# Powered leg exoskeleton with variable-stiffness knees, and its storage stand

**Who needs it, and why**
- A rehabilitation lab's own engineering team builds it for the lab's training hall.
- The pilots have complete paralysis of both legs and walk with crutches.
- A rigid knee passes every foot strike to the pilot. This one must be soft at landing and stiff for standing.

**What it must do**
- Drive both hips and both knees: 120 N m peak, at least 100°/s.
- Hip: at least 95° flexion and 15° extension. Knee: at least 100° flexion, for sitting.
- Knee stiffness changed while walking, from under 50 to at least 250 N m/rad.
- Carry 1,200 N on one foot at every step (an 85 kg pilot and the device).
- Run 1.5 h on a charge from a 37 V supply, the lab's standard.

**What it must fit**
- Hip to knee 450 to 475 mm; knee to ankle 400 to 430 mm; shoe size 45.
- Width, depth and height at the hip are set once for each pilot.
- The crutches' shared plug: M12, 8 poles.
- Worn: at most 750 mm wide and 40 kg.
- On its stand: at most 1.3 × 0.9 m of floor, with the feet clear of the ground so that the legs can be run there.

**Safety and surroundings**
- Dry indoor hall.
- Emergency stop to ISO 13850, within reach of a helper walking behind. The pilot must then sink slowly, not drop.

**Making it**
- Two a year.
- Parts and outside work: at most €40,000 each.
- The maker is a small precision metalworking shop. There is no money for moulds or dies, and one fitter assembles and services the device with hand tools.

# The design

## One foot's load, beside the leg

The frame runs outside the leg, so the 1,200 N under the foot acts 93 mm inboard of the thigh's inner face. That offset sizes most of the load path:

- Shoe insert: 1,200 N × 37 mm = 44 N m
- Lower shank bar: × 81 mm = 97 N m
- Upper shank bar: × 96 mm = 115 N m
- Knee reducer's bearing: × 129 mm = 155 N m
- Hip reducer's bearing: × 134 mm = 161 N m
- Neck that hangs the leg from the hip frame: × 125 mm = 150 N m

The joints add 120 N m in the walking plane.

## Choices that set the layout

| Question | Taken | Weighed against it | Why that loses |
|---|---|---|---|
| Knee compliance | Lever held by a spring whose pretension a second motor sets | Fixed spring in series | It has one stiffness; the brief asks for a range of five to one |
| Joint drive | Flat motor on a strain wave reducer, 57 mm long | Same motor with a three-stage planetary gearbox, about 150 mm | At the hip it would end 179 mm outside the thigh's inner face: 2 × (214 + 179) = 786 mm; the limit is 750 |
| Pretension | Crank of 20 mm radius | Rope on a drum of the same radius | Full pretension, 3.9 kN × 20 mm = 78 N m, exceeds the drive's 62.7 N m |
| Thigh | Two aluminium plates on two rails | Carbon shell | It needs moulds, and bonded inserts at every seat and thread |

The cost limit also decides that one drive is used six times: hip, knee and pretension in each leg. Outer plate, hip plate and front shell serve both legs, turned over on the left.

## What each axis needs and gets

The motor gives 0.56 N m. Through 160 to 1 at an assumed efficiency of 0.7, that is 62.7 N m continuous. At 3,120 rpm the joint turns at 117°/s.

- **Hip and knee:** 120 N m needs 120 / (160 × 0.7) = 1.07 N m at the motor, 1.9 times its rating. The amplifiers allow 15 A peak, three times their continuous 5 A. The motor's full rating takes at least 183 W / 36 V = 5.1 A, so stronger amplifiers or a lower continuous torque must be settled.
- **Pretension:** the worst hold, with the knee undeflected, is 2.94 kN × 17.6 mm = 52 N m. Near the end of travel the crank's arm shortens to 8.4 mm, and full pretension needs only 33 N m.
- **Ankle:** passive, a bought orthotic joint with two springs.

## A knee that changes its stiffness

The knee motor sits in a lever that turns about the knee axis in two thin bearings, one on each thigh plate. A die spring of 105 N/mm pulls the lever's 75 mm arm toward the crank pin.

Stiffness is spring force × arm × distance from knee to crank pin, divided by the spring unit's length:

- Slack, 1.2 mm of squeeze: 13 N m/rad
- 28 mm of squeeze: 2,940 × 75 × 309 / 234 = 291 N m/rad
- Full travel, 37 mm: about 380 N m/rad

Two posts stop the lever at 20° each way. With 28 mm of squeeze the spring passes 115 to 120 N m there, and the posts take the rest. A potentiometer geared to the crank gives the pretension at power-up. One in the knee hub and one on the lever, geared to that hub, give the deflection by difference.

## Thigh, shank and hip frame

The plates are 5 mm thick and 80 mm apart over their outer faces. The hip plate slides between the rails and is bolted at 450, 462.5 or 475 mm. Beside its window the hip plate sees up to 122 N m / 638 mm³ = 191 MPa. The lower shank bar slides in a groove and gives 400, 415 or 430 mm. The grooved upper bar sees 115 N m / 848 mm³ = 136 MPa at its top M6 hole.

The hip mount's neck is 46 × 18 mm. With the hip frame set high, a pair of spare holes lies in its free length: 150 N m / 1,771 mm³ = 85 MPa. The shoe insert is hardened steel, 6 mm thick to fit inside a shoe; its lower threads see 44 N m / 264 mm³ = 168 MPa. With the load under the ball of the foot, its tread sees up to 96 N m / 258 mm³ = 372 MPa.

The hip frame is pairs of 25 mm tubes in slit clamps, so width and depth are set by sliding. A pin through each pair at the corners stops the tubes from turning.

## How the pieces are made, two sets a year

| Pieces | Material | Process, and what it asks |
|---|---|---|
| Thigh and hip plates | 7075-T6 | Routed from plate: flat, holes from one face |
| Hip mounts, levers, cranks, shank bars | 7075-T6 | Milled from two sides |
| Hip and knee hubs, motor flanges, bearing housings | 7075-T6 | Turned; hubs also hobbed |
| Frame tubes; clamps and corners | 6061-T6 | Sawn; milled and slit |
| Shoe inserts | 42CrMo4 | Laser-cut, one bend of 24 mm inner radius, hardened |
| Pull rods, eyes, stops, posts | 42CrMo4 | Turned or milled |
| Covers, shells, back box | PETG | Filament printed; the 590 mm thigh cover in two glued halves |
| Knee lips, stop housing | Resin | Resin printed |
| Stand | S235, forks S355 | Sawn and laser-cut, welded |

Motors, reducers, bearings, springs, ankles, lower thigh and calf cuffs, shoes, orthosis, batteries and amplifiers are bought.

## Power, leads and the emergency stop

The 37 V, 5 Ah pack, the computer and the power board sit in a box behind the back. The amplifiers sit in the thighs, so one plugged 8 mm trunk feeds each leg. It hangs behind the hip in a free loop. The hip's own leads cross in front of the joint and the shank's cross behind the knee, so flexion slackens both.

The stop button stands on the right rear corner of the frame, 1.2 to 1.3 m up when worn, within the helper's reach. Each of its two contacts opens one of two switches in series, and either lays a 0.47 ohm resistor across the motor rail. The motors then damp the joints. Releasing the button starts nothing.

## Building and reaching it

Drives are built first, then the knee unit with its spring. The knee unit is lowered onto the inner plate, and the hip unit is bolted in. The outer plate follows with the pretension drive; the open front shows the crank pin enter the rod's eye. The front rail goes in last with both boards on it. For service it slides out again once the outer cover and the front shell are off. Shank, foot and cuffs follow, and the legs are bolted to the hip frame on the stand.

## Check against the brief

| Target | Verdict |
|---|---|
| 120 N m peak | To be tested: 1.9 times motor rating; reducer and heating unproven |
| 100°/s | Met at rated torque and 36 V: 117°/s. At 120 N m or on a low pack: to be worked out from the motor's curve |
| Hip 95° / 15°, knee 100° | Met: 108° / 21°, 112° |
| Stiffness under 50 to 250 N m/rad | Met by calculation with the knee undeflected: 13 to 291, and more at full travel. To be tested in walking: slack, it passes 50 beyond about 9°, and the change takes 89° / 117°/s = 0.8 s |
| 1,200 N on one foot | To be tested: neck, upper shank bar, insert and hip plate see 85, 136, up to 372 and up to 191 MPa without the joints' 120 N m; that sum and the hip frame's tubes are still to be worked out; the pieces' fatigue life, the reducers' bearings (155 and 161 N m) and the bought ankle need proof |
| 1.5 h at 37 V | To be tested: 185 Wh allows 123 W on average |
| Leg lengths, shoe, crutch plug | Met: 450 to 475 and 400 to 430 mm; size 45; M12, 8 poles |
| Hip width, depth and height set for each pilot | Met: the clamps slide (width 10 mm less to 40 mm more, depth about 15 mm), and there are three heights 12 mm apart |
| 750 mm wide | Met: 649 mm, and 689 mm at the widest hip setting |
| 40 kg worn | To be weighed: the pieces add up to 54.5 kg with the 15 kg stand, so 39.5 kg worn, only 0.5 kg under the limit; the leads, the parts on the boards and the thighs' damping come on top; if they pass it, the covers' 2.4 mm walls must be thinned |
| Stand 1.3 × 0.9 m, feet clear | Met: 1,143 × 790 mm; soles 62 mm up with the longest leg and the hip frame at its highest setting, and the mast rises 135 mm for drooping toes |
| Stop, slow sinking | Missed with a trunk pulled or a leg's fuse blown: that leg is then undamped, and the pilot could drop. To be tested: the sinking with a dummy, on the stop and, once the thighs have damping of their own, with a trunk pulled and with a leg's fuse out; the stop circuit against ISO 13850 |
| Dry hall | Met; box and knee are not sealed |
| Two a year, no moulds, hand tools | Met: pieces are machined, bent, welded or printed; screws, pins and glue join them |
| €40,000 | Not costed, and open until quotes are in; the common drive, shared plates and printed covers serve it |

Trade-offs, and what stays open:

- At the 40 kg limit, an 85 kg pilot puts 1,226 N on one foot, 2% over the target, so the load tests must be run at 1,226 N.
- Holding a leg out straight may ask the hip for about 95 N m, an estimate. The motor can give that only briefly; how long must be worked out from its heating.
- Full deflection at 28 mm of pretension squeezes the spring to 34 mm, past its 30.4 mm for long life. It is a wear part, and if it breaks the knee gives way by up to 20°: it must be changed after a set number of steps, to be worked out from its maker's fatigue data for 43 mm, the 37 mm of full travel and 6 mm of deflection.
- There are no holding brakes, so an unpowered leg sinks. A pulled trunk or a blown leg fuse also cuts it off from the box's resistor, and the pilot could drop: before release each thigh needs damping of its own that works without the trunk, inside the 40 kg, if need be by lightening other parts. Still to be worked out are its resistor, a switch that closes by itself when the trunk's motor supply goes and stays closed while the sinking leg's motors feed the rail, and the room and leads for both.
- The spring pulls on the outer plate from about 50 mm inside it. That area takes up to 4.5 kN × 50 mm = 225 N m: its stress must be worked out, and it needs strain gauges on the first unit.

To the buyer: the model that follows has no such damping in the thighs yet, and the spring's change interval is still to come. No pilot may stand in the device until both are settled and every open sum and test above, save the cost and the 1.5 h run, is passed.

design.py (build123d, millimetres) builds the pieces and their assembly, and ends with product, the parts list, where each made piece names the folder of its shop programs. Its other words: bodies: what moves as one, the first standing still; joins: how the copies of a body hold; joints: a tree, each at 0 in the pose drawn; stops: copies that meet at the end of a range; loops: pins that close a linkage; couples: gears, screws, belts and cables; springs: their two ends; cables: drawn only; order: each copy with the way it comes from, and how far; show: about six seconds of the product at work; yearly: how many are made in a year; spec: the ratings, loads, sizes and flows of such a product; drives: what moves each axis; tools: tool points with their payload. Part 1 of 5:

FILE: design.py
"""A powered hip and knee exoskeleton with knees of variable stiffness, hanging on its storage stand."""

import functools
import math
from bisect import bisect
from contextlib import contextmanager
from itertools import accumulate

from build123d import *


# ---- Skeleton and pose
HIP_HEIGHT, THIGH, SHANK, SOLE = 1113, 450, 400, 122
LEG_Y = 214  # from the robot's middle to the thigh's inner face
LEAN = 3  # of the hip frame on the stand
POSE = {"right": (8.5, 6, 9), "left": (0, 7, 5)}  # hip flexion, knee flexion, toe lift
HIP_RANGE, KNEE_RANGE, ANKLE_RANGE = (-21, 108), (-2, 112), (-25, 15)  # the steel stops of hip and knee lie half a degree beyond
DEFLECTION, HELD_CRANK = 20, 89
SWING_LOAD, STANCE_LOAD = 5, 1200  # kg of the user's shank and foot, which a leg lifts; N of user and robot on one foot

# ---- Fasteners: ISO metric threads, ISO 273 clearance holes, ISO 4762 counterbores
PITCH = {3: 0.5, 4: 0.7, 5: 0.8, 6: 1, 8: 1.25}
CLEAR = {3: 3.4, 4: 4.5, 5: 5.5, 6: 6.6, 8: 9}
COUNTERBORE = {4: (8, 4.5), 5: (9.5, 5.5), 6: (11, 6.5)}
WASHER_T = {5: 1, 6: 1.6}
PILOT = 2.3  # for 2.9 mm tapping screws
LEAD_IN, LONG_LEAD_IN = 0.4, 1
EDGE_BREAK = 0.3  # cut on both faces of the routed plates and the hip mounts, and not drawn
FIT, WIDE_FIT = 0.03, 0.12  # off the diameter of a spigot, and of one in a routed plate

# ---- Drive: flat motor on a size 25 strain wave unit; z runs from the output face to the motor
REDUCER_R, REDUCER_L, RING_FACE = 55, 22, 6
OUTPUT_R, REDUCER_BORE_R, RING_PILOT_R = 43, 31, 46
RING_CIRCLE, RING_ANGLES = 51, [a for a in range(30, 360, 30) if a != 180]
OUTPUT_CIRCLE, OUTPUT_ANGLES = 38, [22.5 + 45 * k for k in range(8)]
WAVE_CIRCLE, MOTOR_CIRCLE, CROSS = 16, 20, (45, 135, 225, 315)
WAVE_FACE, SET_SCREW_Z, SEAL_Z = 8, 16.5, 25
O_RING_R, O_RING_GROOVE = 33.75, (2.1, 1.2)
FLANGE_T, MOTOR_R, MOTOR_L, SHAFT_R = 8, 45, 27, 5
MOTOR_FACE = REDUCER_L + FLANGE_T
TAB_W, TAB_R = 26, 72  # the motor's Hall board
RATIO, MOTOR_TORQUE, MOTOR_RPM, PEAK_TORQUE = 160, 0.56, 3120, 120
EFFICIENCY = 0.7

# ---- Leg: x forward, y up from the hip axis, z outward from the thigh's inner face
PLATE_T, THIGH_T = 5, 80
OUTER_Z = THIGH_T - PLATE_T
KNEE_R, THIGH_EDGE = 81, [(74.5, -350), (74.5, -150), (76, -12)]  # tangent arcs, from the knee up
PRETENSION_Y = -150
HIP_DRIVE_Z, KNEE_DRIVE_Z, PRETENSION_Z = 29, 24, OUTER_Z - MOTOR_FACE
WINDOW_Y, WINDOW = -290, (52, 120)
RAIL_X, RAIL_T, RAIL_ENDS = 62, 8, (-335, -55)
RAIL_SCREWS = (-63, -121, -205, -243, -281, -319)
TOP_SCREW, TOP_SCREW_L = 5, 16  # each rail's top screw on the inner side, where stance pries the rail off the plate
RAIL_WINDOWS = ((-92, 52, 44), (-157, 52, 56), (-262, 28, 118))  # middle, width and length
HIP_PLATE_R, HIP_PLATE_T, HIP_PLATE_END, HIP_PILOT_R = 76, 8, -132, 20
LENGTH_X, LENGTH_SCREWS, LENGTH_STEP = 45, (-70, -95, -120), 12.5  # thigh length 450 to 475
STOP_R, STOP_H, STOP_SINK = 8, 18.5, 6
HIP_STOP, HIP_STOP_R, HIP_LUGS, LUG_W = 246, 67, (124.5, 280.5), 14
KNEE_STOPS, KNEE_STOP_R = (160, 310), 70
SHANK_PORT = (50, -368)  # the shank's leads come in here
TRUNK_D, LEAD_D, CLIP_T, CLIP_REACH = 8, 5, 2.4, 11
TRUNK_CLIP, TRUNK_CLIP_TURN, LEAD_CLIP_Y = (-68, -33), 225, -121  # the trunk is clipped inside the outer plate's rear horn, and the hip motor's lead to the front rail
GROMMET_D, GROMMET_BORE = 11, 8
POT_R, HIP_POT_ANGLE, POT_EAR = 67, 320, 11  # distance of the geared potentiometers from their joints
POT_L, SHORT_POT_L = 19, 13  # three turns at the hip; one turn at knee, lever and crank
HIP_TEETH, KNEE_TEETH, GEAR_W, BACKLASH = (112, 22), (88, 46), 5, 0.1  # module 1
HIP_GEAR_Z, KNEE_GEAR_Z, CRANK_GEAR_Z = 14, 16.5, 39.5
CRANK_POT_ANGLE, CRANK_POT_Z, PINION_HUB = 333, 53, (18, 6)
BRACKET_Z, BRACKET_SEAT, BRACKET_SCREWS = 45.5, 50, [(-17, -6), (-17, 6)]  # holds the crank's potentiometer

# ---- Knee: lever unit, spring unit and crank
REST = -3  # the lever's rest line, behind the thigh's axis
LEVER_ARM, LEVER_R, SPRING_Z, TONGUE_T, TONGUE_R = 75, 60, 28, 12, 10
CRANK_R, CRANK_SWING, CRANK_T, CRANK_PIN, CRANK_PIN_L = 20, 64, 10.5, 14, 12.7  # 36 mm of pretension
BEARING_R, BEARING_OUTER_R, BEARING_W = 55, 63, 8
HOUSING_CIRCLE, HOUSING_R, HOUSING_PILOT_R, HOUSING_LIP = 70, 77, 65, 2
POST_ANGLES, POST_R = (120, 240), 6
HOUSING_ANGLES = [a for a in range(0, 360, 30) if a not in POST_ANGLES]
PINION_ROOM, PIN_SEAT, FORK_HALF = (25, 9), 9.98, (10, 12)  # the seat is tight on a 10 mm dowel
POT_SHAFT, POT_FLAT, PINION_GRIP = 6.35, 2.3, 0.05  # flatted shaft; the flat's distance from the axis
ARM_R, ARM_BORE, ARM_SCREW_Z, POT_SINK = 16, 6.4, 2.5, 2  # the knee's own potentiometer
POT_PANEL, POT_PIN, POT_PIN_AT = 3, (2, 1.5), (0, 8)  # its nut clamps a web of the shank bar, and its locating pin clocks it
ARM_Z, ARM_T, ARM_SLOT, ARM_PRONG = -25.5, 3, 14, 3.5  # the arm's fork rides on the flexion stop
TAB_NOTCH, LEAD_SLOT = (TAB_W + 2, 9), (5, 6)  # ways out for the motor's board and the potentiometer's lead
CAN_R, CAN_THREAD, CAN_ENDS, CAN_PLUG = 22, 41, (12, 178), 5  # along the unit from the lever's pin; M41 x 1, and the 40 mm hole of an ISO 10243 spring
FOOT_FLANGE, THREAD_RELIEF = 1.5, 1.5
SPRING_FREE, SPRING_TRAVEL, EYE_L, PISTON_T = 152, 43, 28, 4  # the rod's shoulder stops the spring at 44.5 mm; ISO 10243 allows it 45.6, and 30.4 for long life
LEVER_PIN = (LEVER_ARM * math.sin(math.radians(REST)), LEVER_ARM * math.cos(math.radians(REST)) - THIGH)
CRANK_PIN_AT = (-CRANK_R * math.cos(math.radians(CRANK_SWING)), PRETENSION_Y - CRANK_R * math.sin(math.radians(CRANK_SWING)))
SPRING_SPAN = math.dist(LEVER_PIN, CRANK_PIN_AT)
SPRING_TILT = math.degrees(math.atan2(CRANK_PIN_AT[0] - LEVER_PIN[0], CRANK_PIN_AT[1] - LEVER_PIN[1]))
SPANNER_HOLES = [(-14, 0), (14, 0)]  # a pin spanner holds the piston and turns the cap
TUBE_SWING = DEFLECTION + math.degrees(math.atan2(LEVER_ARM * math.sin(math.radians(DEFLECTION)), SPRING_SPAN + LEVER_ARM * (1 - math.cos(math.radians(DEFLECTION)))))  # about the lever's pin
ROD_L = 161  # from the piston's back to the shoulder under the eye
PISTON_AT = SPRING_SPAN - EYE_L - ROD_L
SPRING_L = CAN_ENDS[1] - CAN_PLUG - PISTON_AT - PISTON_T
PULL_SHOULDER = SPRING_FREE - SPRING_TRAVEL - 1.5

# ---- Thigh covers
WALL, BULGE = 2.4, 20
SHELL_SEAM, FRONT_TOP, REAR_TOP = -355, -64, (-18, -64)  # the rear shell's top slopes from the inner to the outer face
SIDE_BOSSES, KNEE_BOSS = ((72.5, -100), (66, -345)), (69, -378)
LIP_T, LIP_OPENING, LIP_SCREWS = 4, (16, 78), (130, 220)  # the white crescent on the knee's inner side
COVER_Z, COVER_SEAM = THIGH_T + 2.5, -250  # the rim passes over the plate's screw heads
COVER_SCREWS = ((72, -78), (74, -435))  # the cover moves with the hip: the outer plate has these threads for each thigh length
COVER_ROWS = [(-57, 78, 25), (50, 80, 27), (90, 80, 28), (150, 76, 28), (200, 71, 26), (250, 70, 24), (300, 71, 22), (350, 76, 21), (410, 82, 21), (533, 83, 21)]  # down from the hip, half width, height

# ---- Cuffs
CUFF_BAR, CUFF_BAR_ENDS = (30, 12), (-375, -150)
CUFF_R, CUFF_H, CUFF_T, PAD_T, CUFF_Y = 80, 175, 3, 6, -232
PAD_OVER, PAD_HOLE = 4, 11
CUFF_BACK, CUFF_FRONT, CUFF_SCREWS = -20, 45, [(x, y) for x in (-7, 7) for y in (-40, 40)]
LOW_CUFF_R, LOW_CUFF_Y, SHANK_CUFF_R, BAND_H, BAND_T, BAND_SCREWS = 67, -363, 53, 46, 4, (-7.5, 7.5)
THIGH_RIVETS, SHANK_RIVETS, RIVET_HEAD, RIVET_D = (24,), (8, 28), 12, 4  # on the bands' inner legs
STRAP_END, STRAP_DROOP, STRAP_RING = (85, 25), 55, (16, 38, 3)

# ---- Shank: y up from the knee axis
HEAD_R, HEAD_Z, HEAD_CIRCLE, HEAD_ANGLES = 31, (-21, -5), 23.5, range(30, 360, 60)
BAR_W, BAR_CRANK, BAR_KNEE, BAR_END = 26, 15, -95, -255
GUIDE_W, GUIDE_TOP = 36, -124  # the bar is wider where it is grooved for the lower bar
SLIDE_W, SLIDE_Z, SLIDE_ENDS, SLIDE_CRANK, SLIDE_KNEE = 24, (-21, -3), (-332, -141), 17, (-285, -264)
SLIDE_HOLES = [-150 - 15 * k for k in range(6)]  # shank length 400 to 430
SLIDE_SCREWS, SHANK_CUFF_Y = SLIDE_HOLES[2::3], -202.5
ANKLE_SCREWS, SHANK_COVER_SCREWS = (-302, -322), (-165, -246)
SHANK_COVER_Z, SHANK_RIBS = -9, (-290, -335)
SHANK_RIB_Z = SLIDE_Z[1] + 2  # the cover's ribs clear the lower bar at every length of the shank
SHANK_ROWS = [(136, 52, 50), (195, 52, 51), (245, 48, 46), (300, 43, 36), (350, 38, 27), (405, 35, 20)]  # down from the knee, half width, height

# ---- Foot: y up from the ankle axis
STIRRUP_Z, INSERT_Z, SHOE_Z = (-45, -37), -53, -93
INSERT_T, INSERT_BEND, INSERT_RELIEF, FOOTBED, LINING_T = 6, 24, 4, -88, 3  # the upright bends under 44 N m at every step: 168 MPa through its lower threads
INSERT_X, INSERT_NECK, INSERT_TOP, INSERT_WAIST = (-28, 66), 28, -19, -38  # the steel ends under the ankle bone
TREAD_X, TREAD_W, TREAD_FLARE = (-54, 150), (42, 50), (20, 100)  # from the heel to the ball of the foot
INSOLE_ROWS = [(-62, 37, 30), (66, 41, 200), (135, 47, 150), (212, 38, 36)]  # x, half width and corner radius of a size 45 footbed
INSERT_SCREWS, INSERT_PINS, PIN_D = [(-12, -33), (0, -25), (12, -33)], [(-20, -26), (20, -26)], 5
BEND_END, TREAD_Z = FOOTBED + INSERT_BEND + INSERT_T, INSERT_Z - INSERT_BEND - INSERT_T
ANKLE_PAD_TOP, ANKLE_PAD_W, SHOE_TILT = 32, 44, 30  # the shoe goes on toe first, tilted by that angle
HEEL_SENSOR, HEEL_LEAD_D = (INSERT_X[0] - INSERT_RELIEF, -96), 2.5
SHOE_ROWS = [(-72, 42, -99, -8), (-20, 45, -100, -8), (45, 47, -102, 2), (85, 49, -103, -12), (130, 52, -104, -27), (160, 51, -102, -33), (182, 48, -97, -36), (228, 43, -91, -38)]  # x, half width, bottom, top
SHOE_HEEL, SHOE_TOE, SHOE_WALL = 42, 28, 4

# ---- Hip frame: x forward, y left, z up from the hip axis
TUBE_D, TUBE_WALL, TUBE_PITCH, TUBE_Z = 25, 2, 32, 174
REAR_X, SIDE_Y = -128, 220
CLAMP_W, CLAMP_H, EAR_Z, EAR_R, SLIT = 34, 66, 38, 7, 1.5
CORNER_OUT, CORNER_LEG, CORNER_SEAT, CORNER_BOLT, CORNER_SLIT = 18, 42, 14, 24, 21
CORNER_PIN, CORNER_PIN_AT = (10, 60), 29  # a spring pin through each pair of tubes
REAR_TUBE_L, SIDE_TUBE_L = 200, 140
CENTRE_L, CENTRE_EARS, SIDE_L, SIDE_EARS = 120, (-53, -27, 0, 27, 53), 50, (-12, 0, 12)
BOX_CLAMP_L, BOX_CLAMP_Y = 20, 125
MOUNT_R, MOUNT_Z, HEIGHT_STEP = 58, (20, 35), 12
NECK_W, NECK_Z, NECK_TOP, NECK_FLARE = 46, (23, 41), 246, 50
NECK_SLOPES, NECK_BLEND = ((90, 114), (59, 83)), 30  # where its inner and outer face rise from the ring's
HANDLE_T, HANDLE_W, HANDLE_FOOT, LOOP, LOOP_Z, LOOP_BAR = 8, 54, 122, (140, 76), 255, 12
STRUT_T, STRUT_W, STRUT_FOOT, STRUT_TOP = 6, 44, 127, 357
STRUT_BEND, STRUT_ANGLE, STRUT_SET, STRUT_KNEE = 16, 25, 10.5, 234
BACK_STRUT_SCREWS = (252, 322)
STAY, STAY_Z, STAY_DEPTH = (40, 2), (110, 340), 4  # the orthosis's own back stay
BELT_X, BELT, BELT_T = -7, (98, 182), 9
STITCH, BELT_SEAMS, PANEL_RIBS, STRAP_RIBS = 1.2, range(66, 380, 18), 11, 5  # quilting
PULL_LOOP, PULL_LOOP_AT = (8, 52), (28, 158)
PANEL_ROWS = [(72, -102, 70, 15), (390, -102, 74, 15)]  # height, back, half width, curl
UPPER_PANEL_ROWS = [(404, -103, 74, 15), (445, -114, 77, 14), (490, -124, 80, 14), (545, -132, 84, 14)]
STOP_BUTTON_AT, STOP_TILT, STOP_HOUSING_SCREWS = (-28, 37), 20, ((-8, 8), (8, 8))
SIDE_BOX_X, SIDE_BOX, SIDE_BOX_Z = -60, (44, 32, 100), 167

# ---- Back box: x to the robot's right, y up, z rearward from its front face
BOX_X, BOX_Z, BOX, BOX_R, BOX_WALL = -158, 160, (348, 232, 54), 22, 2.5
LID_RIM, LID_H, LID_INSET = 4, 28, 60
LID_SCREWS = [(x, y) for x in (-155, 155) for y in (-97, 97)]
LID_PLAY = 1.2  # box and lid shrink by different amounts: the lid's screws lie in slots that point at its middle
MOUNT_SCREWS = [(x, TUBE_Z - BOX_Z + y) for x in (-BOX_CLAMP_Y, BOX_CLAMP_Y) for y in (-TUBE_PITCH / 2, TUBE_PITCH / 2)]
MOTOR_PACK, MOTOR_PACK_Y, LOGIC_PACK, LOGIC_PACK_Y = (280, 44, 46), -52, (136, 44, 18), 5
PAD_FREE, PACK_PAD = 3, 2  # foam, drawn free, and squeezed by a third when fitted
PACK_BARS = [(x, y, pack_[2] + PACK_PAD) for x, y, pack_ in ((-90, MOTOR_PACK_Y, MOTOR_PACK), (90, MOTOR_PACK_Y, MOTOR_PACK), (0, LOGIC_PACK_Y, LOGIC_PACK))]
PACK_BAR_PITCH, PACK_BAR_T, BOARD_POST, BOARD_T = 56, 3, 9, 1.6
POWER_BOARD, POWER_AT = (140, 72), (13, 76)
CONTROL_BOARD, CONTROL_AT = (46, 66), (118, 76)
COMPUTER, COMPUTER_AT, COMPUTER_POST = (56, 85), (-100, 63), 12  # Raspberry Pi format; its ports look down, with 49 mm free for their plugs
COMPUTER_HOLES, COMPUTER_HEADER = [(x, y) for x in (-24.5, 24.5) for y in (39, -19)], (24.5, 10)  # 49 x 58, 3.5 from the card's end
RESISTOR, RESISTOR_AT, RESISTOR_HOLES = (14, 27, 14), (95, 8), [(-9.9, -9.15), (9.9, 9.15)]
AMPLIFIER_BOARD, AMPLIFIER_Y, AMPLIFIERS = (64, 140), RAIL_WINDOWS[2][0], [(-9, y) for y in (24, -9, -42)]  # x runs outward in either leg
POWER_PLUGS = {"motor pack": (-62, -14), "right leg": (57, -21), "left leg": (57, -8), "brake": (26, -30), "logic pack": (-58, 22), "charge": (-58, 12), "switch": (-27, 31), "computer": (-8, 31),
               "left link": (14, 31), "right link": (27, 31), "box link": (40, 31), "stop": (54, 31), "supervisor": (65, 11)}
CONTROL_PLUGS = {"hip": (-15.5, 19), "crank": (-15.5, 9.5), "heel": (-15.5, 1), "knee": (-15.5, -7.5), "lever": (-15.5, -17), "link": (15.5, 18.5), "amplifiers": (15.5, -4)}  # their mouths face the edges
AMPLIFIER_PLUGS = {"supply": (-14, 61), "signals": (10, 46), "hip": (23, 24), "pretension": (23, -9), "knee": (23, -42)}  # the motors' plugs lie above the spring tube's sweep
SIGNALS = ["HALL_B3", "HALL_A3", "HALL_B2", "HALL_A2", "HALL_B1", "HALL_A1", "SET3", "SET2", "SET1", "ENABLE", "AMPS1", "AMPS2", "AMPS3", "RETURN"]  # the lead from control board to amplifiers
BOARD_EDGE, SPACER, MOTOR_PLUG_H, LANE = 4, 5, 20, 31.5  # a mated motor plug's height; the leads' lanes, from the front rail's middle
TRUNK_X, SWITCH_X, CHARGE_X, PORT_Z, SIDE_PORT = 140, -60, 65, 28, (154, 70)
PORT_PANEL, PORT_SINK, SOUND_SLOT, PLUG_L = (200, 34), 1, (40, 3), 33  # the sunk panel in the box's underside

# ---- Stand
BASE_TUBE, POST_TUBE, STAND_WALL = 50, (40, 60), 2
BASE_ENDS, BASE_Y = (-525, 612), 370
POST_TILT, FOOT_PLATE, BASE_PLATE_T, FOOT_BOLT_Y = 20.5, (50, 130, 10), 8, 50
SLEEVE_X, SLEEVE_ENDS, MAST_ENDS = -125, (940, 1210), (945, 1232)
MAST_TUBE, MAST_PIN_Z, MAST_HOLE = (35, 55), 1110, 8.5
MAST_HOLES = [MAST_PIN_Z - MAST_ENDS[0] - 45 * k for k in range(4)]
CRADLE, FORK_Y, FORK_T, PRONG = (46, 150, 8), 66.5, 10, 14
FORK_PLAY, KEEPER = 0.8, (52, 12, 6)  # each fork is shut by a keeper that swings aside when its screw is slackened
KEEPER_AT = (-(TUBE_D + PRONG) / 2, TUBE_PITCH + TUBE_D / 2 + FORK_PLAY)


# ---- Features: these work on the part that is being built

UP = (Align.CENTER, Align.CENTER, Align.MIN)
DOWN = (Align.CENTER, Align.CENTER, Align.MAX)


def polar(radius, angles, centre=(0, 0)):
    """Places on a circle; angles run from +y toward +x."""
    return [(centre[0] + radius * math.sin(math.radians(a)), centre[1] + radius * math.cos(math.radians(a))) for a in angles]


def both(places):
    return [(way * x, y) for x, y in places for way in (-1, 1)]


def corners(size, centre=(0, 0), edge=BOARD_EDGE):
    return [(centre[0] + i * (size[0] / 2 - edge), centre[1] + k * (size[1] / 2 - edge)) for i in (-1, 1) for k in (-1, 1)]


def top(z):
    return Plane.XY.offset(z)


def under(z):
    """A face that looks down; its y is the part's, its x runs the other way."""
    return Plane((0, 0, z), x_dir=(-1, 0, 0), z_dir=(0, 0, -1))


def turn_profile(points, mode=Mode.ADD):
    with BuildSketch(Plane.XZ) as profile:
        Polygon(*points, align=None)
    revolve(profile.sketch, axis=Axis.Z, mode=mode)


def pads(face, places, d, height):
    with Locations(face), Locations(*places):
        Cylinder(d / 2, height, align=UP)


def holes(face, places, d, depth):
    with Locations(face), Locations(*places):
        Cylinder(d / 2, depth, align=DOWN, mode=Mode.SUBTRACT)


def blind_threads(face, places, size, depth):
    holes(face, places, size, depth)
    holes(face, places, size - PITCH[size], depth + 3 * PITCH[size])


def counterbores(face, places, size, depth):
    holes(face, places, CLEAR[size], depth)
    holes(face, places, *COUNTERBORE[size])


def seat(face, places, d, depth, lead=LEAD_IN):
    """A bore with a lead-in chamfer."""
    holes(face, places, d, depth)
    with Locations(face), Locations(*places):
        Cone(d / 2, d / 2 + lead, lead, align=DOWN, mode=Mode.SUBTRACT)


def block(x, y, z, mode=Mode.ADD):
    with Locations((sum(x) / 2, sum(y) / 2, sum(z) / 2)):
        Box(abs(x[1] - x[0]), abs(y[1] - y[0]), abs(z[1] - z[0]), mode=mode)


def near(vertices_, places, within=0.01):
    return [v for v in vertices_ if any(math.dist((v.X, v.Y), p) < within for p in places)]


def at_radius(vertices_, radius):
    return [v for v in vertices_ if abs(math.hypot(v.X, v.Y) - radius) < 0.01]


def gear_outline(teeth):
    """Involute teeth of module 1 and 20 degrees; one tooth points along +x."""
    pressure = math.radians(20)
    base, root, tip = teeth / 2 * math.cos(pressure), teeth / 2 - 1.25, teeth / 2 + 1

    def flank(k, radius, way):
        roll = math.acos(min(base / radius, 1))
        half = (math.pi / 2 - BACKLASH) / teeth + math.tan(pressure) - pressure - math.tan(roll) + roll
        angle = 2 * math.pi * k / teeth + way * half
        return radius * math.cos(angle), radius * math.sin(angle)

    edges_ = []
    for k in range(teeth):
        rise, fall = ([flank(k, r, way) for r in (root, teeth / 2, tip)] for way in (-1, 1))
        edges_ += [Edge.make_three_point_arc(*rise), Edge.make_line(rise[2], fall[2]), Edge.make_three_point_arc(*fall[::-1]), Edge.make_line(fall[0], flank(k + 1, root, -1))]
    return Face(Wire(edges_))


# ---- Sculpted bodies, lofted through rows of sections

def section(x, y0, y1, z0, z1, n, mid, slope, side):
    """The outline across X at x: y0 to y1 wide at height mid, z0 to z1 high. n: 2 an ellipse, 3 full, 6 nearly square; (above, below) if they differ. Both halves lean in from mid by slope, the draft."""
    y, half, edges = (y0 + y1) / 2, (y1 - y0) / 2, []
    for high, power in zip((z1 - mid, z0 - mid), n if isinstance(n, tuple) else (n, n)):
        if abs(high) < 1e-6:
            edges.append(Edge.make_line((x, y1, mid), (x, y0, mid)))
            continue
        lean = min(slope * abs(high), 0.6 * half)
        turns = [k * math.pi / 400 for k in range(401)]
        rise = [abs(math.sin(t)) ** (2 / power) if 0 < k < 400 else 0 for k, t in enumerate(turns)]
        fine = [Vector(x, y + (half - lean * r) * math.copysign(abs(math.cos(t)) ** (2 / power), math.cos(t)), mid + high * r) for t, r in zip(turns, rise)]
        run = [0, *accumulate((b - a).length for a, b in zip(fine, fine[1:]))]
        spots = [(bisect(run, s := run[-1] * k / 12) - 1, s) for k in range(1, 12)]
        points = [fine[0], *(fine[i] + (fine[i + 1] - fine[i]) * ((s - run[i]) / (run[i + 1] - run[i])) for i, s in spots), fine[-1]]
        ways = [Vector(0, -lean, way * high).normalized() * (run[-1] / 12) for way in (1, -1)]
        edges.append(Edge.make_spline(points, ways, parameters=list(range(13)), scale=False))
    return Wire([edges[side < 0], Edge.make_line((x, y0, mid), (x, y1, mid))] if side else edges)


def rounded(s, depth, how):
    """Rows that close the end s over depth: a "dome", a barrel about "y" or "z" (which narrows at its tip, for draft), or "flat" with an edge of that radius."""
    x, y0, y1, z0, z1, n, mid = s
    y, out = (y0 + y1) / 2, []
    for f in (0.12, 0.2, 0.3, 0.4, 0.5, 0.6, 0.7, 0.8, 0.87, 0.93, 0.97, 0.99, 1):
        fy, fz = {"dome": (f, f), "y": (1, f), "z": (f, 1 - (1 - f) ** 4 * 1.3), "flat": (1, 1)}[how]
        edge = abs(depth) * (1 - f) * (how == "flat")
        out.append((x + depth * (1 - math.sqrt(1 - f * f)), y + (y0 - y) * fy + edge, y + (y1 - y) * fy - edge, mid + (z0 - mid) * fz + edge, mid + (z1 - mid) * fz - edge, n, mid))
    return out


def even(rows):
    """Rows at even steps, on curves that pass through the given ones and never overshoot them: a loft through uneven sections bulges."""
    flat = [(*r[:5], *(r[5] if isinstance(r[5], tuple) else (r[5], r[5])), r[6]) for r in rows]
    steps = [math.hypot(b[0] - a[0], max(abs(v - u) for u, v in zip(a[1:5], b[1:5]))) for a, b in zip(flat, flat[1:])]
    rates = [[(v - u) / h for u, v in zip(a, b)] for a, b, h in zip(flat, flat[1:], steps)]
    slopes = [rates[0], *([2 * p * q / (p + q) if p * q > 0 else 0 for p, q in zip(a, b)] for a, b in zip(rates, rates[1:])), rates[-1]]
    out, count = [], min(max(round(sum(steps) / 15), 20), 40)
    for i in range(count):
        s, k = i * sum(steps) / (count - 1), 0
        while k < len(steps) - 1 and s > steps[k]:
            s, k = s - steps[k], k + 1
        t, h = s / steps[k], steps[k]
        r = [(1 + 2 * t) * (1 - t) ** 2 * a + t * (1 - t) ** 2 * h * p + t * t * (3 - 2 * t) * b + t * t * (t - 1) * h * q for a, b, p, q in zip(flat[k], flat[k + 1], slopes[k], slopes[k + 1])]
        out.append((*r[:5], (r[5], r[6]), r[7]))
    return out


def laid(rows, wall, start, end, past):
    rows = [(*r[:5], r[5] if len(r) > 5 else 2.5, r[6] if len(r) > 6 else (r[3] + r[4]) / 2) for r in rows]
    if wall:
        slope = lambda k, i: (rows[min(k + 1, len(rows) - 1)][i] - rows[max(k - 1, 0)][i]) / (rows[min(k + 1, len(rows) - 1)][0] - rows[max(k - 1, 0)][0])
        rows = [(r[0], *(r[i] + wall * math.hypot(1, slope(k, i)) * (1 if i % 2 else -1) for i in range(1, 5)), *r[5:]) for k, r in enumerate(rows)]
    for way, how in ((1, start), (-1, end)):
        first, rest = (rows[0], rows[1:]) if way > 0 else (rows[-1], rows[-2::-1])
        first = (first[0] + way * (wall if how else -past * bool(wall)), *first[1:])
        rows = ((rounded(first, way * max(how[0] - wall, 1), how[1]) if how else [first]) + rest)[::way]
    return even(rows)


def body(rows, wall=0.0, start=None, end=None, side=0, past=1.0, draft=1.5, at=Plane.XY):
    """A smooth solid along X through rows (x, y0, y1, z0, z1, n, mid); n and mid may be left off; mid = z0 (a flat bottom) is for solid bodies with square or dome ends only.
    start, end: (depth, "dome", "y", "z" or "flat") closes that end inside the first or last x, round or with an edge radius, and the next row lies further in than depth; None cuts it square and leaves it open.
    With wall: the room inside, which runs past an open end. side: 1 or -1 gives only what lies above or below mid; a room then reaches 1 past it, so that a half shell is the one less the other. at: where X, Y and Z lie."""
    rows = [(*r[:6], r[6] - side * bool(wall)) for r in laid(rows, wall, start, end, past)]
    near = [(rows[max(k - 1, 0)], rows[min(k + 1, len(rows) - 1)]) for k in range(len(rows))]
    steep = [min(math.hypot(1, max(abs(b[1] - a[1]), abs(b[2] - a[2])) / (b[0] - a[0])), 4) for a, b in near]
    return Solid.make_loft([at * section(*r, math.tan(math.radians(draft)) * s, side) for r, s in zip(rows, steep)])




def thigh_edge():
    """The front edge of the thigh plates, from under the knee up to the hip."""
    with BuildLine() as edge:
        arc = CenterArc((0, -THIGH), KNEE_R, -90, 90)
        for point in THIGH_EDGE:
            arc = TangentArc(arc @ 1, point, tangent=arc % 1)
    return edge.edges().sort_by(Axis.Y)


def thigh_outline():
    with BuildSketch() as outline:
        with BuildLine():
            add(thigh_edge())
            mirror(about=Plane.YZ)
            Line(*both(THIGH_EDGE[-1:]))
        make_face()
    return outline.sketch


@functools.cache
def edge_skin(wall=0.0):
    """The bulging rim along the plates' front edge; with a wall, the room inside it."""
    half, land, gap = THIGH_T / 2, 3, 0.3
    rim = []
    for arc in thigh_edge():
        start, way = arc @ 0, arc % 0
        across = Plane(start, x_dir=(way.Y, -way.X, 0), z_dir=(-way.X, -way.Y, 0))
        with BuildSketch(across) as cut:
            with Locations((land, half)):
                Ellipse(BULGE - land - wall, half - wall)
            with Locations((land, half)):
                Rectangle(2 * BULGE, THIGH_T + 2, align=(Align.MAX, Align.CENTER), mode=Mode.SUBTRACT)
                Rectangle(land - gap + bool(wall), THIGH_T - 2 * wall, align=(Align.MAX, Align.CENTER))
        rim.append(Solid.sweep(cut.sketch.face(), Wire([arc])))
    return rim[0].fuse(*rim[1:])


def shell_bosses(places):
    """Bosses against both plates, each on a rib from the shell's wall."""
    with BuildPart() as bosses:
        for face in (top(PLATE_T), under(OUTER_Z)):
            for x, y in places:
                with Locations(Location((x, y, face.origin.Z), (0, 0, 0))):
                    Cylinder(4.5, 13, align=UP if face.z_dir.Z > 0 else DOWN)
                    Box(30, 4, 13, align=(Align.MIN, Align.CENTER, Align.MIN if face.z_dir.Z > 0 else Align.MAX))
        with BuildSketch() as plan:
            add(thigh_outline())
            offset(amount=2)
        room = extrude(plan.sketch, THIGH_T, mode=Mode.PRIVATE).fuse(edge_skin(WALL / 2))
        add(room, mode=Mode.INTERSECT)
        holes(top(OUTER_Z), places, PILOT, THIGH_T)
    return bosses.part


def side_shell(inner_top, outer_top):
    with BuildPart() as shell:
        add(edge_skin())
        add(edge_skin(WALL), mode=Mode.SUBTRACT)
        with BuildSketch(Plane.YZ):
            Polygon((SHELL_SEAM, -1), (inner_top, -1), (inner_top, 12), (outer_top, THIGH_T + 1), (SHELL_SEAM, THIGH_T + 1), align=None)
        extrude(amount=2 * KNEE_R, mode=Mode.INTERSECT)
        add(shell_bosses(SIDE_BOSSES))
    return shell.part


def make_front_shell():
    return side_shell(FRONT_TOP, FRONT_TOP)


def make_left_rear_shell():
    return side_shell(REAR_TOP[0] - 1, REAR_TOP[1])


def make_right_rear_shell():
    with BuildPart() as shell:
        add(mirror(make_left_rear_shell(), Plane.YZ, mode=Mode.PRIVATE))
    return shell.part


def make_knee_shell():
    with BuildPart() as shell:
        add(edge_skin())
        add(edge_skin(WALL), mode=Mode.SUBTRACT)
        split(bisect_by=Plane.XZ.offset(0.2 - SHELL_SEAM))
        add(shell_bosses([KNEE_BOSS]))
        mirror(about=Plane.YZ)
    return shell.part


def make_right_knee_lip():
    """z = 0 lies on the inner plate; the origin is the knee's axis."""
    with BuildPart() as lip:
        turn_profile([(0, 0), (KNEE_R + 3, 0), (KNEE_R + 3, -2.5), (KNEE_R + 1.5, -LIP_T), (0, -LIP_T)])
        holes(top(0), [(0, LIP_OPENING[0])], 2 * LIP_OPENING[1], LIP_T)
        split(bisect_by=Plane.XZ.offset(-10))
        holes(top(0), polar(HOUSING_CIRCLE, [REST + a for a in HOUSING_ANGLES]), 8.4, 2.6)
        with BuildSketch():
            with Locations(Rot(0, 0, -KNEE_STOPS[0])):
                SlotCenterToCenter(2 * KNEE_STOP_R, 2 * STOP_R + 1, rotation=90)
        extrude(amount=-LIP_T, mode=Mode.SUBTRACT)
        holes(top(0), polar(KNEE_R - 6, LIP_SCREWS), CLEAR[3], LIP_T)
        holes(top(-2), polar(KNEE_R - 6, LIP_SCREWS), 6.4, LIP_T)
    return lip.part


def make_left_knee_lip():
    with BuildPart() as lip:
        add(mirror(make_right_knee_lip(), Plane.YZ, mode=Mode.PRIVATE))
    return lip.part


DOWN_THE_LEG = Plane((0, 0, 0), x_dir=(0, -1, 0), z_dir=(0, 0, 1))


@functools.cache
def cover_skin(wall=0.0):
    rows = [(along, -half, half, -high, high, 3.2, 0) for along, half, high in COVER_ROWS]
    return body(rows, wall, start=(85, "dome"), end=(KNEE_R + 2, "dome"), side=1, at=DOWN_THE_LEG)


def thigh_cover(upper):
    """Half of the outer cover; the halves are glued on a lap."""
    screws = both([COVER_SCREWS[not upper]])
    with BuildPart() as cover:
        add(cover_skin())
        add(cover_skin(WALL), mode=Mode.SUBTRACT)
        split(bisect_by=Plane.XZ.offset(-COVER_SEAM), keep=Keep.BOTTOM if upper else Keep.TOP)
        with BuildPart():
            pads(top(THIGH_T - COVER_Z), screws, 10, 30)
            add(cover_skin(WALL / 2), mode=Mode.INTERSECT)
            pads(top(THIGH_T - COVER_Z), screws, 8, 2)
        holes(top(40), screws, CLEAR[3], 50)
        holes(top(40), screws, 6.4, 40 - (THIGH_T + 4 - COVER_Z))
        if upper:
            with BuildPart():
                add(cover_skin(WALL + 0.15))
                block((-60, 60), (COVER_SEAM - 10, COVER_SEAM + 1), (3, 40), Mode.INTERSECT)
                with BuildPart():
                    add(cover_skin(WALL / 2))
                    block((-60, 60), (COVER_SEAM + 0.5, COVER_SEAM + 6), (3, 40), Mode.INTERSECT)
                add(cover_skin(2 * WALL), mode=Mode.SUBTRACT)
    return cover.part


def make_upper_cover():
    return thigh_cover(True)


def make_lower_cover():
    return thigh_cover(False)


def make_shank_cover():
    rows = [(along, -half, half, -high, high, 2.4, 0) for along, half, high in SHANK_ROWS]
    form = dict(start=(34, "dome"), end=(34, "dome"), side=1, at=DOWN_THE_LEG)
    screws, bar_face = [(0, y) for y in SHANK_COVER_SCREWS], HEAD_Z[1] + BAR_CRANK - SHANK_COVER_Z
    with BuildPart() as cover:
        add(body(rows, **form))
        add(body(rows, WALL, **form), mode=Mode.SUBTRACT)
        with BuildPart():
            pads(top(bar_face), screws, 14, 40)
            for y in SHANK_RIBS:
                block((-60, 60), (y - WALL / 2, y + WALL / 2), (SHANK_RIB_Z - SHANK_COVER_Z, 60))
            add(body(rows, WALL / 2, **form), mode=Mode.INTERSECT)
        holes(top(60), screws, CLEAR[4], 60)
        holes(top(60), screws, 8.4, 60 - bar_face - 3)
        with BuildSketch(Plane.YZ):  # the bar comes in under the sloping top
            Polygon((-173, -1), (-126, -1), (-126, 34), align=None)
        extrude(amount=60, both=True, mode=Mode.SUBTRACT)
    return cover.part


def box_outline(inset=0.0):
    with BuildSketch() as outline:
        RectangleRounded(BOX[0] - 2 * inset, BOX[1] - 2 * inset, BOX_R - inset)
    return outline.sketch


def make_back_box():
    bar_posts = lambda x, y: [(x, y + way * PACK_BAR_PITCH / 2) for way in (-1, 1)]
    floor, bottom = top(BOX_WALL), Plane((0, -BOX[1] / 2, 0), x_dir=(1, 0, 0), z_dir=(0, -1, 0))
    with BuildPart() as box:
        extrude(box_outline(), BOX[2])
        chamfer(box.edges().group_by(Axis.Z)[0], 2)
        extrude(Pos(0, 0, BOX_WALL) * box_outline(BOX_WALL), BOX[2], mode=Mode.SUBTRACT)
        pads(floor, LID_SCREWS, 11, BOX[2] - BOX_WALL)
        for x, y in LID_SCREWS:
            block((x, math.copysign(BOX[0] / 2 - 1.5, x)), (y - 1.2, y + 1.2), (BOX_WALL, BOX[2] - 6))
        holes(top(BOX[2]), LID_SCREWS, 5, 6)  # heat-set inserts
        holes(top(BOX[2]), LID_SCREWS, 4.2, 12)
        pads(floor, MOUNT_SCREWS, 18, 3)
        holes(top(10), MOUNT_SCREWS, CLEAR[5], 10)
        for x, y, high in PACK_BARS:
            pads(floor, bar_posts(x, y), 10, high)
            holes(top(BOX_WALL + high), bar_posts(x, y), PILOT, 14)
        for size, y in ((MOTOR_PACK, MOTOR_PACK_Y), (LOGIC_PACK, LOGIC_PACK_Y)):  # end stops of the packs
            for way in (-1, 1):
                block((way * (size[0] / 2 + 1), way * (size[0] / 2 + 4)), (y - 12, y + 12), (BOX_WALL, 12))
        resistor_posts = [(RESISTOR_AT[0] + x, RESISTOR_AT[1] + y) for x, y in RESISTOR_HOLES]
        computer_posts = [(COMPUTER_AT[0] + x, COMPUTER_AT[1] + y) for x, y in COMPUTER_HOLES]
        for posts, d, high, pilot in ((corners(POWER_BOARD, POWER_AT) + corners(CONTROL_BOARD, CONTROL_AT) + resistor_posts, 7, BOARD_POST, PILOT), (computer_posts, 6, COMPUTER_POST, 1.9)):
            pads(floor, posts, d, high)
            holes(top(BOX_WALL + high), posts, pilot, BOARD_POST)
        with BuildSketch(bottom.offset(-BOX_WALL)), Locations((0, PORT_Z)):
            RectangleRounded(PORT_PANEL[0] + 2 * BOX_WALL, PORT_PANEL[1] + 2 * BOX_WALL, 4 + BOX_WALL)
        extrude(amount=-PORT_SINK)
        with BuildSketch(bottom), Locations((0, PORT_Z)):
            RectangleRounded(*PORT_PANEL, 4)
        extrude(amount=-PORT_SINK, mode=Mode.SUBTRACT)
        with BuildSketch(bottom), Locations((0, PORT_Z)):  # lets the buzzer be heard
            SlotOverall(*SOUND_SLOT)
        extrude(amount=-5, mode=Mode.SUBTRACT)
        holes(bottom, both([(TRUNK_X, PORT_Z)]), 16.3, 4)
        holes(bottom, [(CHARGE_X, PORT_Z)], 12.3, 5)
        block((SWITCH_X - 9.7, SWITCH_X + 9.7), (-BOX[1] / 2, 5 - BOX[1] / 2), (PORT_Z - 6.5, PORT_Z + 6.5), Mode.SUBTRACT)
        holes(top(10), [SIDE_PORT], 16, 10)  # passes the plugs of the stop button and the crutch socket
    return box.part


def make_box_lid():
    def dome(wall):
        with BuildPart() as solid:
            extrude(box_outline(wall), LID_RIM)
            with BuildSketch(top(LID_RIM)):
                add(box_outline(wall))
            with BuildSketch(top(LID_H - wall)):
                RectangleRounded(BOX[0] - 2 * LID_INSET, BOX[1] - 2 * LID_INSET, 8)
            loft(ruled=True)
            fillet(solid.edges().group_by(Axis.Z)[-1], 6)
        return solid.part

    with BuildPart() as lid:
        add(dome(0))
        add(Pos(0, 0, -1) * dome(BOX_WALL), mode=Mode.SUBTRACT)
        with BuildPart():
            pads(top(0), LID_SCREWS, 13, LID_H)
            add(Pos(0, 0, -1) * dome(1), mode=Mode.INTERSECT)
        with BuildSketch():
            for x, y in LID_SCREWS:
                with Locations((x, y)):
                    SlotCenterToCenter(LID_PLAY, CLEAR[4], rotation=math.degrees(math.atan2(y, x)))
        extrude(amount=LID_H, mode=Mode.SUBTRACT)
        holes(top(LID_H), LID_SCREWS, HEADS["Button"][4][0] + LID_PLAY, LID_H - 3)
    return lid.part


# ---- Bought textile parts: drawn stiff, with their buckles and laces shut


@functools.cache
def shoe_last(wall=0.0):
    rows = [(x, -half, half, low, high, (3.4 if x < 0 else 2.3, 5), low + (16 if x < 200 else 24)) for x, half, low, high in SHOE_ROWS]
    return body(rows, wall, start=(SHOE_HEEL, "z"), end=(SHOE_TOE, "dome"))


def footbed_room():
    with BuildPart() as room:
        with BuildSketch(top(FOOTBED)):
            add(footbed_outline())
            offset(amount=0.3)
        extrude(amount=INSERT_T + LINING_T + 1)
    return room.part


def make_shoe_upper():
    floor = FOOTBED + INSERT_T
    rows = [(x - SHOE_WALL, SHOE_WALL - half, half - SHOE_WALL, floor, high - SHOE_WALL, (2.3, 5), floor + 6) for x, half, low, high in SHOE_ROWS[2:]]
    with BuildPart() as upper:
        add(shoe_last())
        with BuildPart(mode=Mode.SUBTRACT):  # the seams of the toe cap and the heel counter
            with BuildSketch(Plane.XZ), Locations(Location((128, -58), 42), Location((-30, -64), -24)):
                Rectangle(110, 2)
            extrude(amount=60, both=True)
            add(shoe_last(STITCH), mode=Mode.SUBTRACT)
        with BuildSketch(top(FOOTBED)):
            with Locations((-5, 0)):
                RectangleRounded(112, 74, 30)
        extrude(amount=100, mode=Mode.SUBTRACT)
        add(body(rows, end=(SHOE_TOE - SHOE_WALL, "dome")), mode=Mode.SUBTRACT)
        add(footbed_room(), mode=Mode.SUBTRACT)
        half = INSERT_Z - SHOE_Z + 0.3  # the upper gives way to the insert, on either side
        with BuildSketch(Plane.XZ):
            add(ankle_pad_outline())
            Polygon((INSERT_X[0], FOOTBED + 0.5), (INSERT_X[1], FOOTBED + 0.5), (INSERT_X[1], BEND_END + 5), (INSERT_X[0], BEND_END + 5), align=None)
            offset(amount=0.5)
        extrude(amount=half, both=True, mode=Mode.SUBTRACT)
        with Locations((-2, 0, 6)):  # the collar dips under the ankle
            Cylinder(50, 120, rotation=(90, 0, 0), mode=Mode.SUBTRACT)
        with BuildSketch(Plane((56, 0, -3), x_dir=(0, 1, 0), z_dir=(0.8, 0, 0.6))):  # the tongue
            with Locations((0, 4)):
                RectangleRounded(40, 30, 12)
        extrude(amount=-5)
    return upper.part


def make_shoe_sole():
    rows = [(x - 3 * (x < -50 or x > 200), -half - 2, half + 2, low - 10, low + (6 if 50 < x < 200 else 14), 5, low + (10 if x > 200 else 0)) for x, half, low, high in SHOE_ROWS]
    with BuildPart() as sole:
        add(body(rows, start=(SHOE_HEEL + 2, "z"), end=(SHOE_TOE, "dome")))
        for x, y, z, tilt in ((-38, 19, 0, 0), (2, 22, 0, 0), (105, 26, -1, 0), (145, 27, 1, -6), (182, 22, 8, -16)):  # the cushioning pods
            with BuildSketch(Plane.XZ.offset(y - 17)):
                with Locations(Location((x, z + 9 - SOLE), -tilt)):
                    RectangleRounded(30, 18, 7)
                with Locations(Location((x, z + 6 - SOLE), -tilt)):
                    SlotOverall(20, 5, mode=Mode.SUBTRACT)
            mirror(extrude(amount=34), Plane.XZ)
        with BuildPart():  # the bumper runs up the toe
            with BuildSketch(Plane.YZ.offset(SHOE_ROWS[-1][0] - SHOE_TOE)) as bumper:
                Polygon((-30, -90), (30, -90), (9, -52), (-9, -52), align=None)
                fillet(bumper.vertices().group_by(Axis.Y)[-1], 8)
            extrude(amount=2 * SHOE_TOE)
            add(shoe_last(-2), mode=Mode.INTERSECT)
        add(shoe_last(), mode=Mode.SUBTRACT)
    return sole.part

def make_shoe_lace():
    eyelets = [(56, 21, -7), (72, 23, -15), (88, 24, -22), (104, 24, -28), (120, 23, -32), (136, 21, -35)]
    runs = [((x0, way * y0, z0), ((x0 + x1) / 2, 0, (z0 + z1) / 2 + lift), (x1, -way * y1, z1)) for (x0, y0, z0), (x1, y1, z1) in zip(eyelets, eyelets[1:]) for way, lift in ((1, 10), (-1, 11.5))]
    knot = (64, 0, 4)
    with BuildPart() as lace:
        for points, radius in [(run, 2.5) for run in runs] + [((knot, (86, way * 24, -2), (104, way * 42, -24)), 1.6) for way in (-1, 1)]:
            with BuildLine() as run:
                ThreePointArc(*points)
            with BuildSketch(Plane(run.line @ 0, z_dir=run.line % 0)):
                Circle(radius)
            sweep()
        with Locations(*[(x, way * y, z) for x, y, z in eyelets for way in (-1, 1)]):
            Sphere(3.4)
        with Locations(knot):  # the bow
            Sphere(5)
            with Locations(*[Rot(-way * 8, 0, 0) * Pos(0, way * 16, 1) for way in (-1, 1)]):
                Torus(14, 1.6)
    return lace.part


def waist_band(inner, outer, side_view):
    """Part of an oval ring round the waist, trimmed to its outline seen from the side."""
    with BuildPart() as band:
        with BuildSketch():
            with Locations((BELT_X, 0)):
                Ellipse(BELT[0] + outer, BELT[1] + outer)
                Ellipse(BELT[0] + inner, BELT[1] + inner, mode=Mode.SUBTRACT)
        extrude(amount=STRUT_TOP + 40)
        with BuildSketch(Plane.XZ):
            Polygon(*side_view, align=None)
        extrude(amount=SIDE_Y, both=True, mode=Mode.INTERSECT)
    return band.part


def quilted(spine, thick, ribs):
    """The section of a pad that is stitched into ribs along its length."""
    def beside(k, way):
        t = k / (2 * ribs)
        return spine @ t + (spine % t).cross(Vector(0, 0, way)) * (thick / 2 - STITCH * (k % 2 == 0))

    tips = [spine @ t + (spine % t) * (2 * t - 1) * (thick / 2 - STITCH) for t in (1, 0)]
    run = [*(beside(k, 1) for k in range(2 * ribs + 1)), tips[0], *(beside(k, -1) for k in range(2 * ribs, -1, -1)), tips[1], beside(0, 1)]
    return Face(Wire([Edge.make_three_point_arc(*run[k:k + 3]) for k in range(0, len(run) - 1, 2)]))


ORTHOSIS_BACK = Plane((BELT_X - BELT[0], 0, 0), x_dir=(0, 1, 0), z_dir=(1, 0, 0))


def make_orthosis_stay():
    with BuildPart() as stay:
        with BuildSketch(ORTHOSIS_BACK.offset(STAY_DEPTH)), Locations((0, sum(STAY_Z) / 2)):
            RectangleRounded(STAY[0], STAY_Z[1] - STAY_Z[0], 8)
        extrude(amount=STAY[1])
        holes(ORTHOSIS_BACK.offset(30), [(0, z) for z in BACK_STRUT_SCREWS], CLEAR[5], 30)
    return stay.part


def make_orthosis():
    with BuildPart() as orthosis:
        add(waist_band(-BELT_T, 0, [(-110, 47), (0, 54), (95, 74), (95, 197), (55, 250), (0, 335), (-55, 378), (-110, 385)]))
        with BuildSketch(*(top(z) for z in BELT_SEAMS)) as seams, Locations((BELT_X, 0)):
            for grown, mode in ((1, Mode.ADD), (-STITCH, Mode.SUBTRACT), (STITCH - BELT_T, Mode.ADD), (-1 - BELT_T, Mode.SUBTRACT)):
                Ellipse(BELT[0] + grown, BELT[1] + grown, mode=mode)
        extrude(seams.sketch, 2, mode=Mode.SUBTRACT)
        with BuildPart():  # the back panel, in two lengths with a hem between them
            z, x, half, curl = PANEL_ROWS[-1]
            with BuildSketch(top(z)):
                with BuildLine():
                    hem = ThreePointArc((x + 8 + curl, -half - 9), (x + 5, 0), (x + 8 + curl, half + 9))
                trace(hem, line_width=17)
            extrude(amount=UPPER_PANEL_ROWS[0][0] - z)
            for rows in (PANEL_ROWS, UPPER_PANEL_ROWS):
                loft([quilted(Edge.make_three_point_arc((x + 5 + curl, -half, z), (x + 5, 0, z), (x + 5 + curl, half, z)), 12, PANEL_RIBS) for z, x, half, curl in rows])
        for way in (-1, 1):  # shoulder straps
            rows = ((365, -78, 112, 35), (420, -82, 108, 25), (470, -99, 74, 15), (515, -113, 54, 5), (553, -121, 50, 0))
            loft([Location((x, way * y, z), (0, 0, -way * slant)) * quilted(Edge.make_line((0, -20), (0, 20)), 8, STRAP_RIBS) for z, x, y, slant in rows])
        add(make_orthosis_stay(), mode=Mode.SUBTRACT)
        screws = [(0, z) for z in BACK_STRUT_SCREWS]
        holes(ORTHOSIS_BACK.offset(30), screws, CLEAR[5], 40)
        holes(ORTHOSIS_BACK.offset(30), screws, 16, 30 - STAY_DEPTH - STAY[1])
    return orthosis.part


def make_orthosis_band():
    with BuildPart() as band:
        add(waist_band(0, 3, [(-20, 202), (60, 162), (98, 130), (98, 177), (60, 217), (-20, 267)]))
        with BuildSketch(Plane.YZ.offset(BELT_X + BELT[0] + 0.5)), Locations(*both([PULL_LOOP_AT])):  # the pull tabs at its ends
            Rectangle(*PULL_LOOP)
        extrude(amount=5)
    return band.part


def make_orthosis_straps():
    with BuildPart() as straps:
        add(waist_band(0, 3, [(-30, 147), (60, 110), (98, 80), (98, 124), (60, 154), (-30, 192)]))
        add(waist_band(0, 3, [(-70, 330), (-30, 300), (60, 224), (98, 182), (98, 224), (60, 268), (-30, 345), (-70, 375)]))
        with BuildPart():
            for z in (104, 212):  # buckles
                block((BELT_X + BELT[0] + 0.1, BELT_X + BELT[0] + 12), (-30, 30), (z - 25, z + 25))
            fillet(edges(), 4)
            for z in (104, 212):  # their parting and release arms
                block((BELT_X + BELT[0] + 10.5, BELT_X + BELT[0] + 12), (13, 14.5), (z - 25, z + 25), Mode.SUBTRACT)
                for way in (-1, 1):
                    block((BELT_X + BELT[0] + 4, BELT_X + BELT[0] + 12), (-14, 6), (z + way * 18, z + way * 25), Mode.SUBTRACT)
        with BuildSketch(Plane.YZ.offset(BELT_X + BELT[0] + 3.5)):  # the belt's free end
            with BuildLine():
                droop = ThreePointArc((24, 104), (78, 62), (104, -10))
            trace(droop, line_width=36)
        extrude(amount=2.5)
        with BuildPart():  # a second end hangs on the left
            add(waist_band(2.5, 5.5, [(87, 112), (76, 130), (52, 66), (68, 44)]))
            split(bisect_by=Plane.XZ, keep=Keep.BOTTOM)
        block((BELT_X + BELT[0] + 3.1, BELT_X + BELT[0] + 5), (-5, 5), (122, 192))
        strut = SIDE_Y - CLAMP_W / 2 - STRUT_T - STRUT_SET
        for way in (-1, 1):  # loops round the side struts
            with BuildSketch(top(282)):
                with Locations((0, way * (strut + STRUT_T / 2))):
                    RectangleRounded(STRUT_W + 6, STRUT_T + 6, 2)
                    Rectangle(STRUT_W + 0.4, STRUT_T + 0.4, mode=Mode.SUBTRACT)
            extrude(amount=40)
    return straps.part


# ---- Drives


def make_motor_flange():
    """Joins motor and reducer; its rim centres it in the lever cap or the outer plate."""
    c, spigot, rim = LEAD_IN, REDUCER_BORE_R - FIT / 2, RING_PILOT_R - WIDE_FIT / 2
    with BuildPart() as flange:
        turn_profile([(6, REDUCER_L), (28, REDUCER_L), (28, REDUCER_L - 2), (spigot - c, REDUCER_L - 2), (spigot, REDUCER_L - 2 + c), (spigot, REDUCER_L), (REDUCER_R - c, REDUCER_L), (REDUCER_R, REDUCER_L + c),
                      (REDUCER_R, MOTOR_FACE - c), (REDUCER_R - c, MOTOR_FACE), (rim, MOTOR_FACE), (rim, MOTOR_FACE + 2 - c), (rim - c, MOTOR_FACE + 2), (44.3, MOTOR_FACE + 2), (44.3, MOTOR_FACE),
                      (14 + c, MOTOR_FACE), (14, MOTOR_FACE - c), (14, MOTOR_FACE - 2), (8.5 + c, MOTOR_FACE - 2), (8.5, MOTOR_FACE - 2 - c), (8.5, SEAL_Z), (6, SEAL_Z)])
        holes(top(MOTOR_FACE), polar(RING_CIRCLE, RING_ANGLES), CLEAR[4], FLANGE_T)
        holes(top(MOTOR_FACE), polar(MOTOR_CIRCLE, CROSS), CLEAR[5], FLANGE_T)
        with Locations(under(REDUCER_L)), Locations(*polar(MOTOR_CIRCLE, CROSS)):
            Cone(CLEAR[5] / 2, 5.6, 5.6 - CLEAR[5] / 2, align=DOWN, mode=Mode.SUBTRACT)  # ISO 10642 M5
    return flange.part


def make_input_hub():
    c, pilot = LEAD_IN, 12 - FIT / 2
    with BuildPart() as hub:
        turn_profile([(SHAFT_R, 5.5), (pilot - c, 5.5), (pilot, 5.5 + c), (pilot, WAVE_FACE), (20, WAVE_FACE), (20, WAVE_FACE + 5), (10, WAVE_FACE + 5), (10, 20.5 - c), (10 - c, 20.5), (SHAFT_R + c, 20.5), (SHAFT_R, 20.5 - c)])
        holes(top(WAVE_FACE + 5), polar(WAVE_CIRCLE, CROSS), 3, 5)
        holes(Plane((0, 10, SET_SCREW_Z), z_dir=(0, 1, 0)), [(0, 0)], 4, 7)
    return hub.part


def make_hip_hub():
    """z = 0 lies on the hip plate."""
    c, high, spigot, pilot = LEAD_IN, HIP_DRIVE_Z - PLATE_T - HIP_PLATE_T, REDUCER_BORE_R - FIT / 2, HIP_PILOT_R - WIDE_FIT / 2
    with BuildPart() as hub:
        turn_profile([(0, -3), (pilot - c, -3), (pilot, c - 3), (pilot, 0), (OUTPUT_R, 0), (OUTPUT_R, high), (spigot, high), (spigot, high + 1.5 - c), (spigot - c, high + 1.5), (28, high + 1.5), (28, 4), (0, 4)])
        with BuildSketch(top(HIP_GEAR_Z - PLATE_T - HIP_PLATE_T)):
            add(gear_outline(HIP_TEETH[0]))
            Circle(OUTPUT_R - 1, mode=Mode.SUBTRACT)
        extrude(amount=GEAR_W)
        holes(top(high), polar(OUTPUT_CIRCLE, OUTPUT_ANGLES), CLEAR[4], high)
    return hub.part


def make_knee_hub():
    """z = 0 lies on the shank bar."""
    c, high, spigot, gear = LEAD_IN, KNEE_DRIVE_Z - HEAD_Z[1], REDUCER_BORE_R - FIT / 2, KNEE_GEAR_Z - HEAD_Z[1]
    with BuildPart() as hub:
        turn_profile([(0, 25), (15, 25), (15, c), (15 + c, 0), (HEAD_R - c, 0), (HEAD_R, c), (HEAD_R, gear), (42, gear), (42, high), (spigot, high), (spigot, high + 1.5 - c), (spigot - c, high + 1.5), (0, high + 1.5)])
        with BuildSketch(top(gear)):
            add(gear_outline(KNEE_TEETH[0]))
            Circle(HEAD_R + 1, mode=Mode.SUBTRACT)
        extrude(amount=GEAR_W)
        holes(top(high), polar(OUTPUT_CIRCLE, OUTPUT_ANGLES), CLEAR[4], high - gear)
        blind_threads(under(0), polar(HEAD_CIRCLE, HEAD_ANGLES), 5, 12)
        block((-LEAD_SLOT[0] / 2, LEAD_SLOT[0] / 2), (-HEAD_R - 1, -10), (0, LEAD_SLOT[1]), Mode.SUBTRACT)
    return hub.part


def pinion(teeth, hub):
    with BuildPart() as wheel:
        extrude(gear_outline(teeth), GEAR_W)
        if hub:
            pads(top(GEAR_W), [(0, 0)], 14, hub)
        with BuildSketch():  # tight on the flatted shaft
            Circle((POT_SHAFT - PINION_GRIP) / 2)
            split(bisect_by=Plane.XZ.offset(POT_FLAT), keep=Keep.BOTTOM)
        extrude(amount=GEAR_W + hub, mode=Mode.SUBTRACT)
    return wheel.part


def make_hip_pinion():
    return pinion(HIP_TEETH[1], NECK_Z[0] - 0.5 - HIP_GEAR_Z - GEAR_W)


def make_knee_pinion():
    return pinion(KNEE_TEETH[1], 0)


def make_crank_pinion():
    """Its set screw bears on the shaft's flat."""
    with BuildPart() as wheel:
        extrude(gear_outline(KNEE_TEETH[1]), GEAR_W)
        pads(under(0), [(0, 0)], *PINION_HUB)
        seat(top(GEAR_W), [(0, 0)], ARM_BORE, GEAR_W + PINION_HUB[1])
        holes(Plane.XZ.offset(PINION_HUB[0] / 2), [(0, -PINION_HUB[1] / 2)], 3, PINION_HUB[0] / 2)
    return wheel.part


def make_crank():
    """z = 0 lies on the reducer's output; the teeth on its rim turn a potentiometer."""
    pin, length = [(0, CRANK_R)], CRANK_PIN_L
    with BuildPart() as crank:
        extrude(gear_outline(KNEE_TEETH[0]), -CRANK_T)
        pads(top(0), [(0, 0)], 2 * REDUCER_BORE_R - FIT, 1.5)
        pads(under(-CRANK_T), pin, CRANK_PIN - FIT, length)
        chamfer(crank.edges().group_by(Axis.Z)[-1], LEAD_IN)
        chamfer(crank.edges().group_by(Axis.Z)[0], LONG_LEAD_IN)
        holes(under(-CRANK_T), polar(OUTPUT_CIRCLE, OUTPUT_ANGLES), CLEAR[4], CRANK_T)
        holes(under(-CRANK_T), polar(OUTPUT_CIRCLE, OUTPUT_ANGLES), 7.5, COUNTERBORE[4][1])
        blind_threads(under(-CRANK_T - length), pin, 5, 10)
    return crank.part
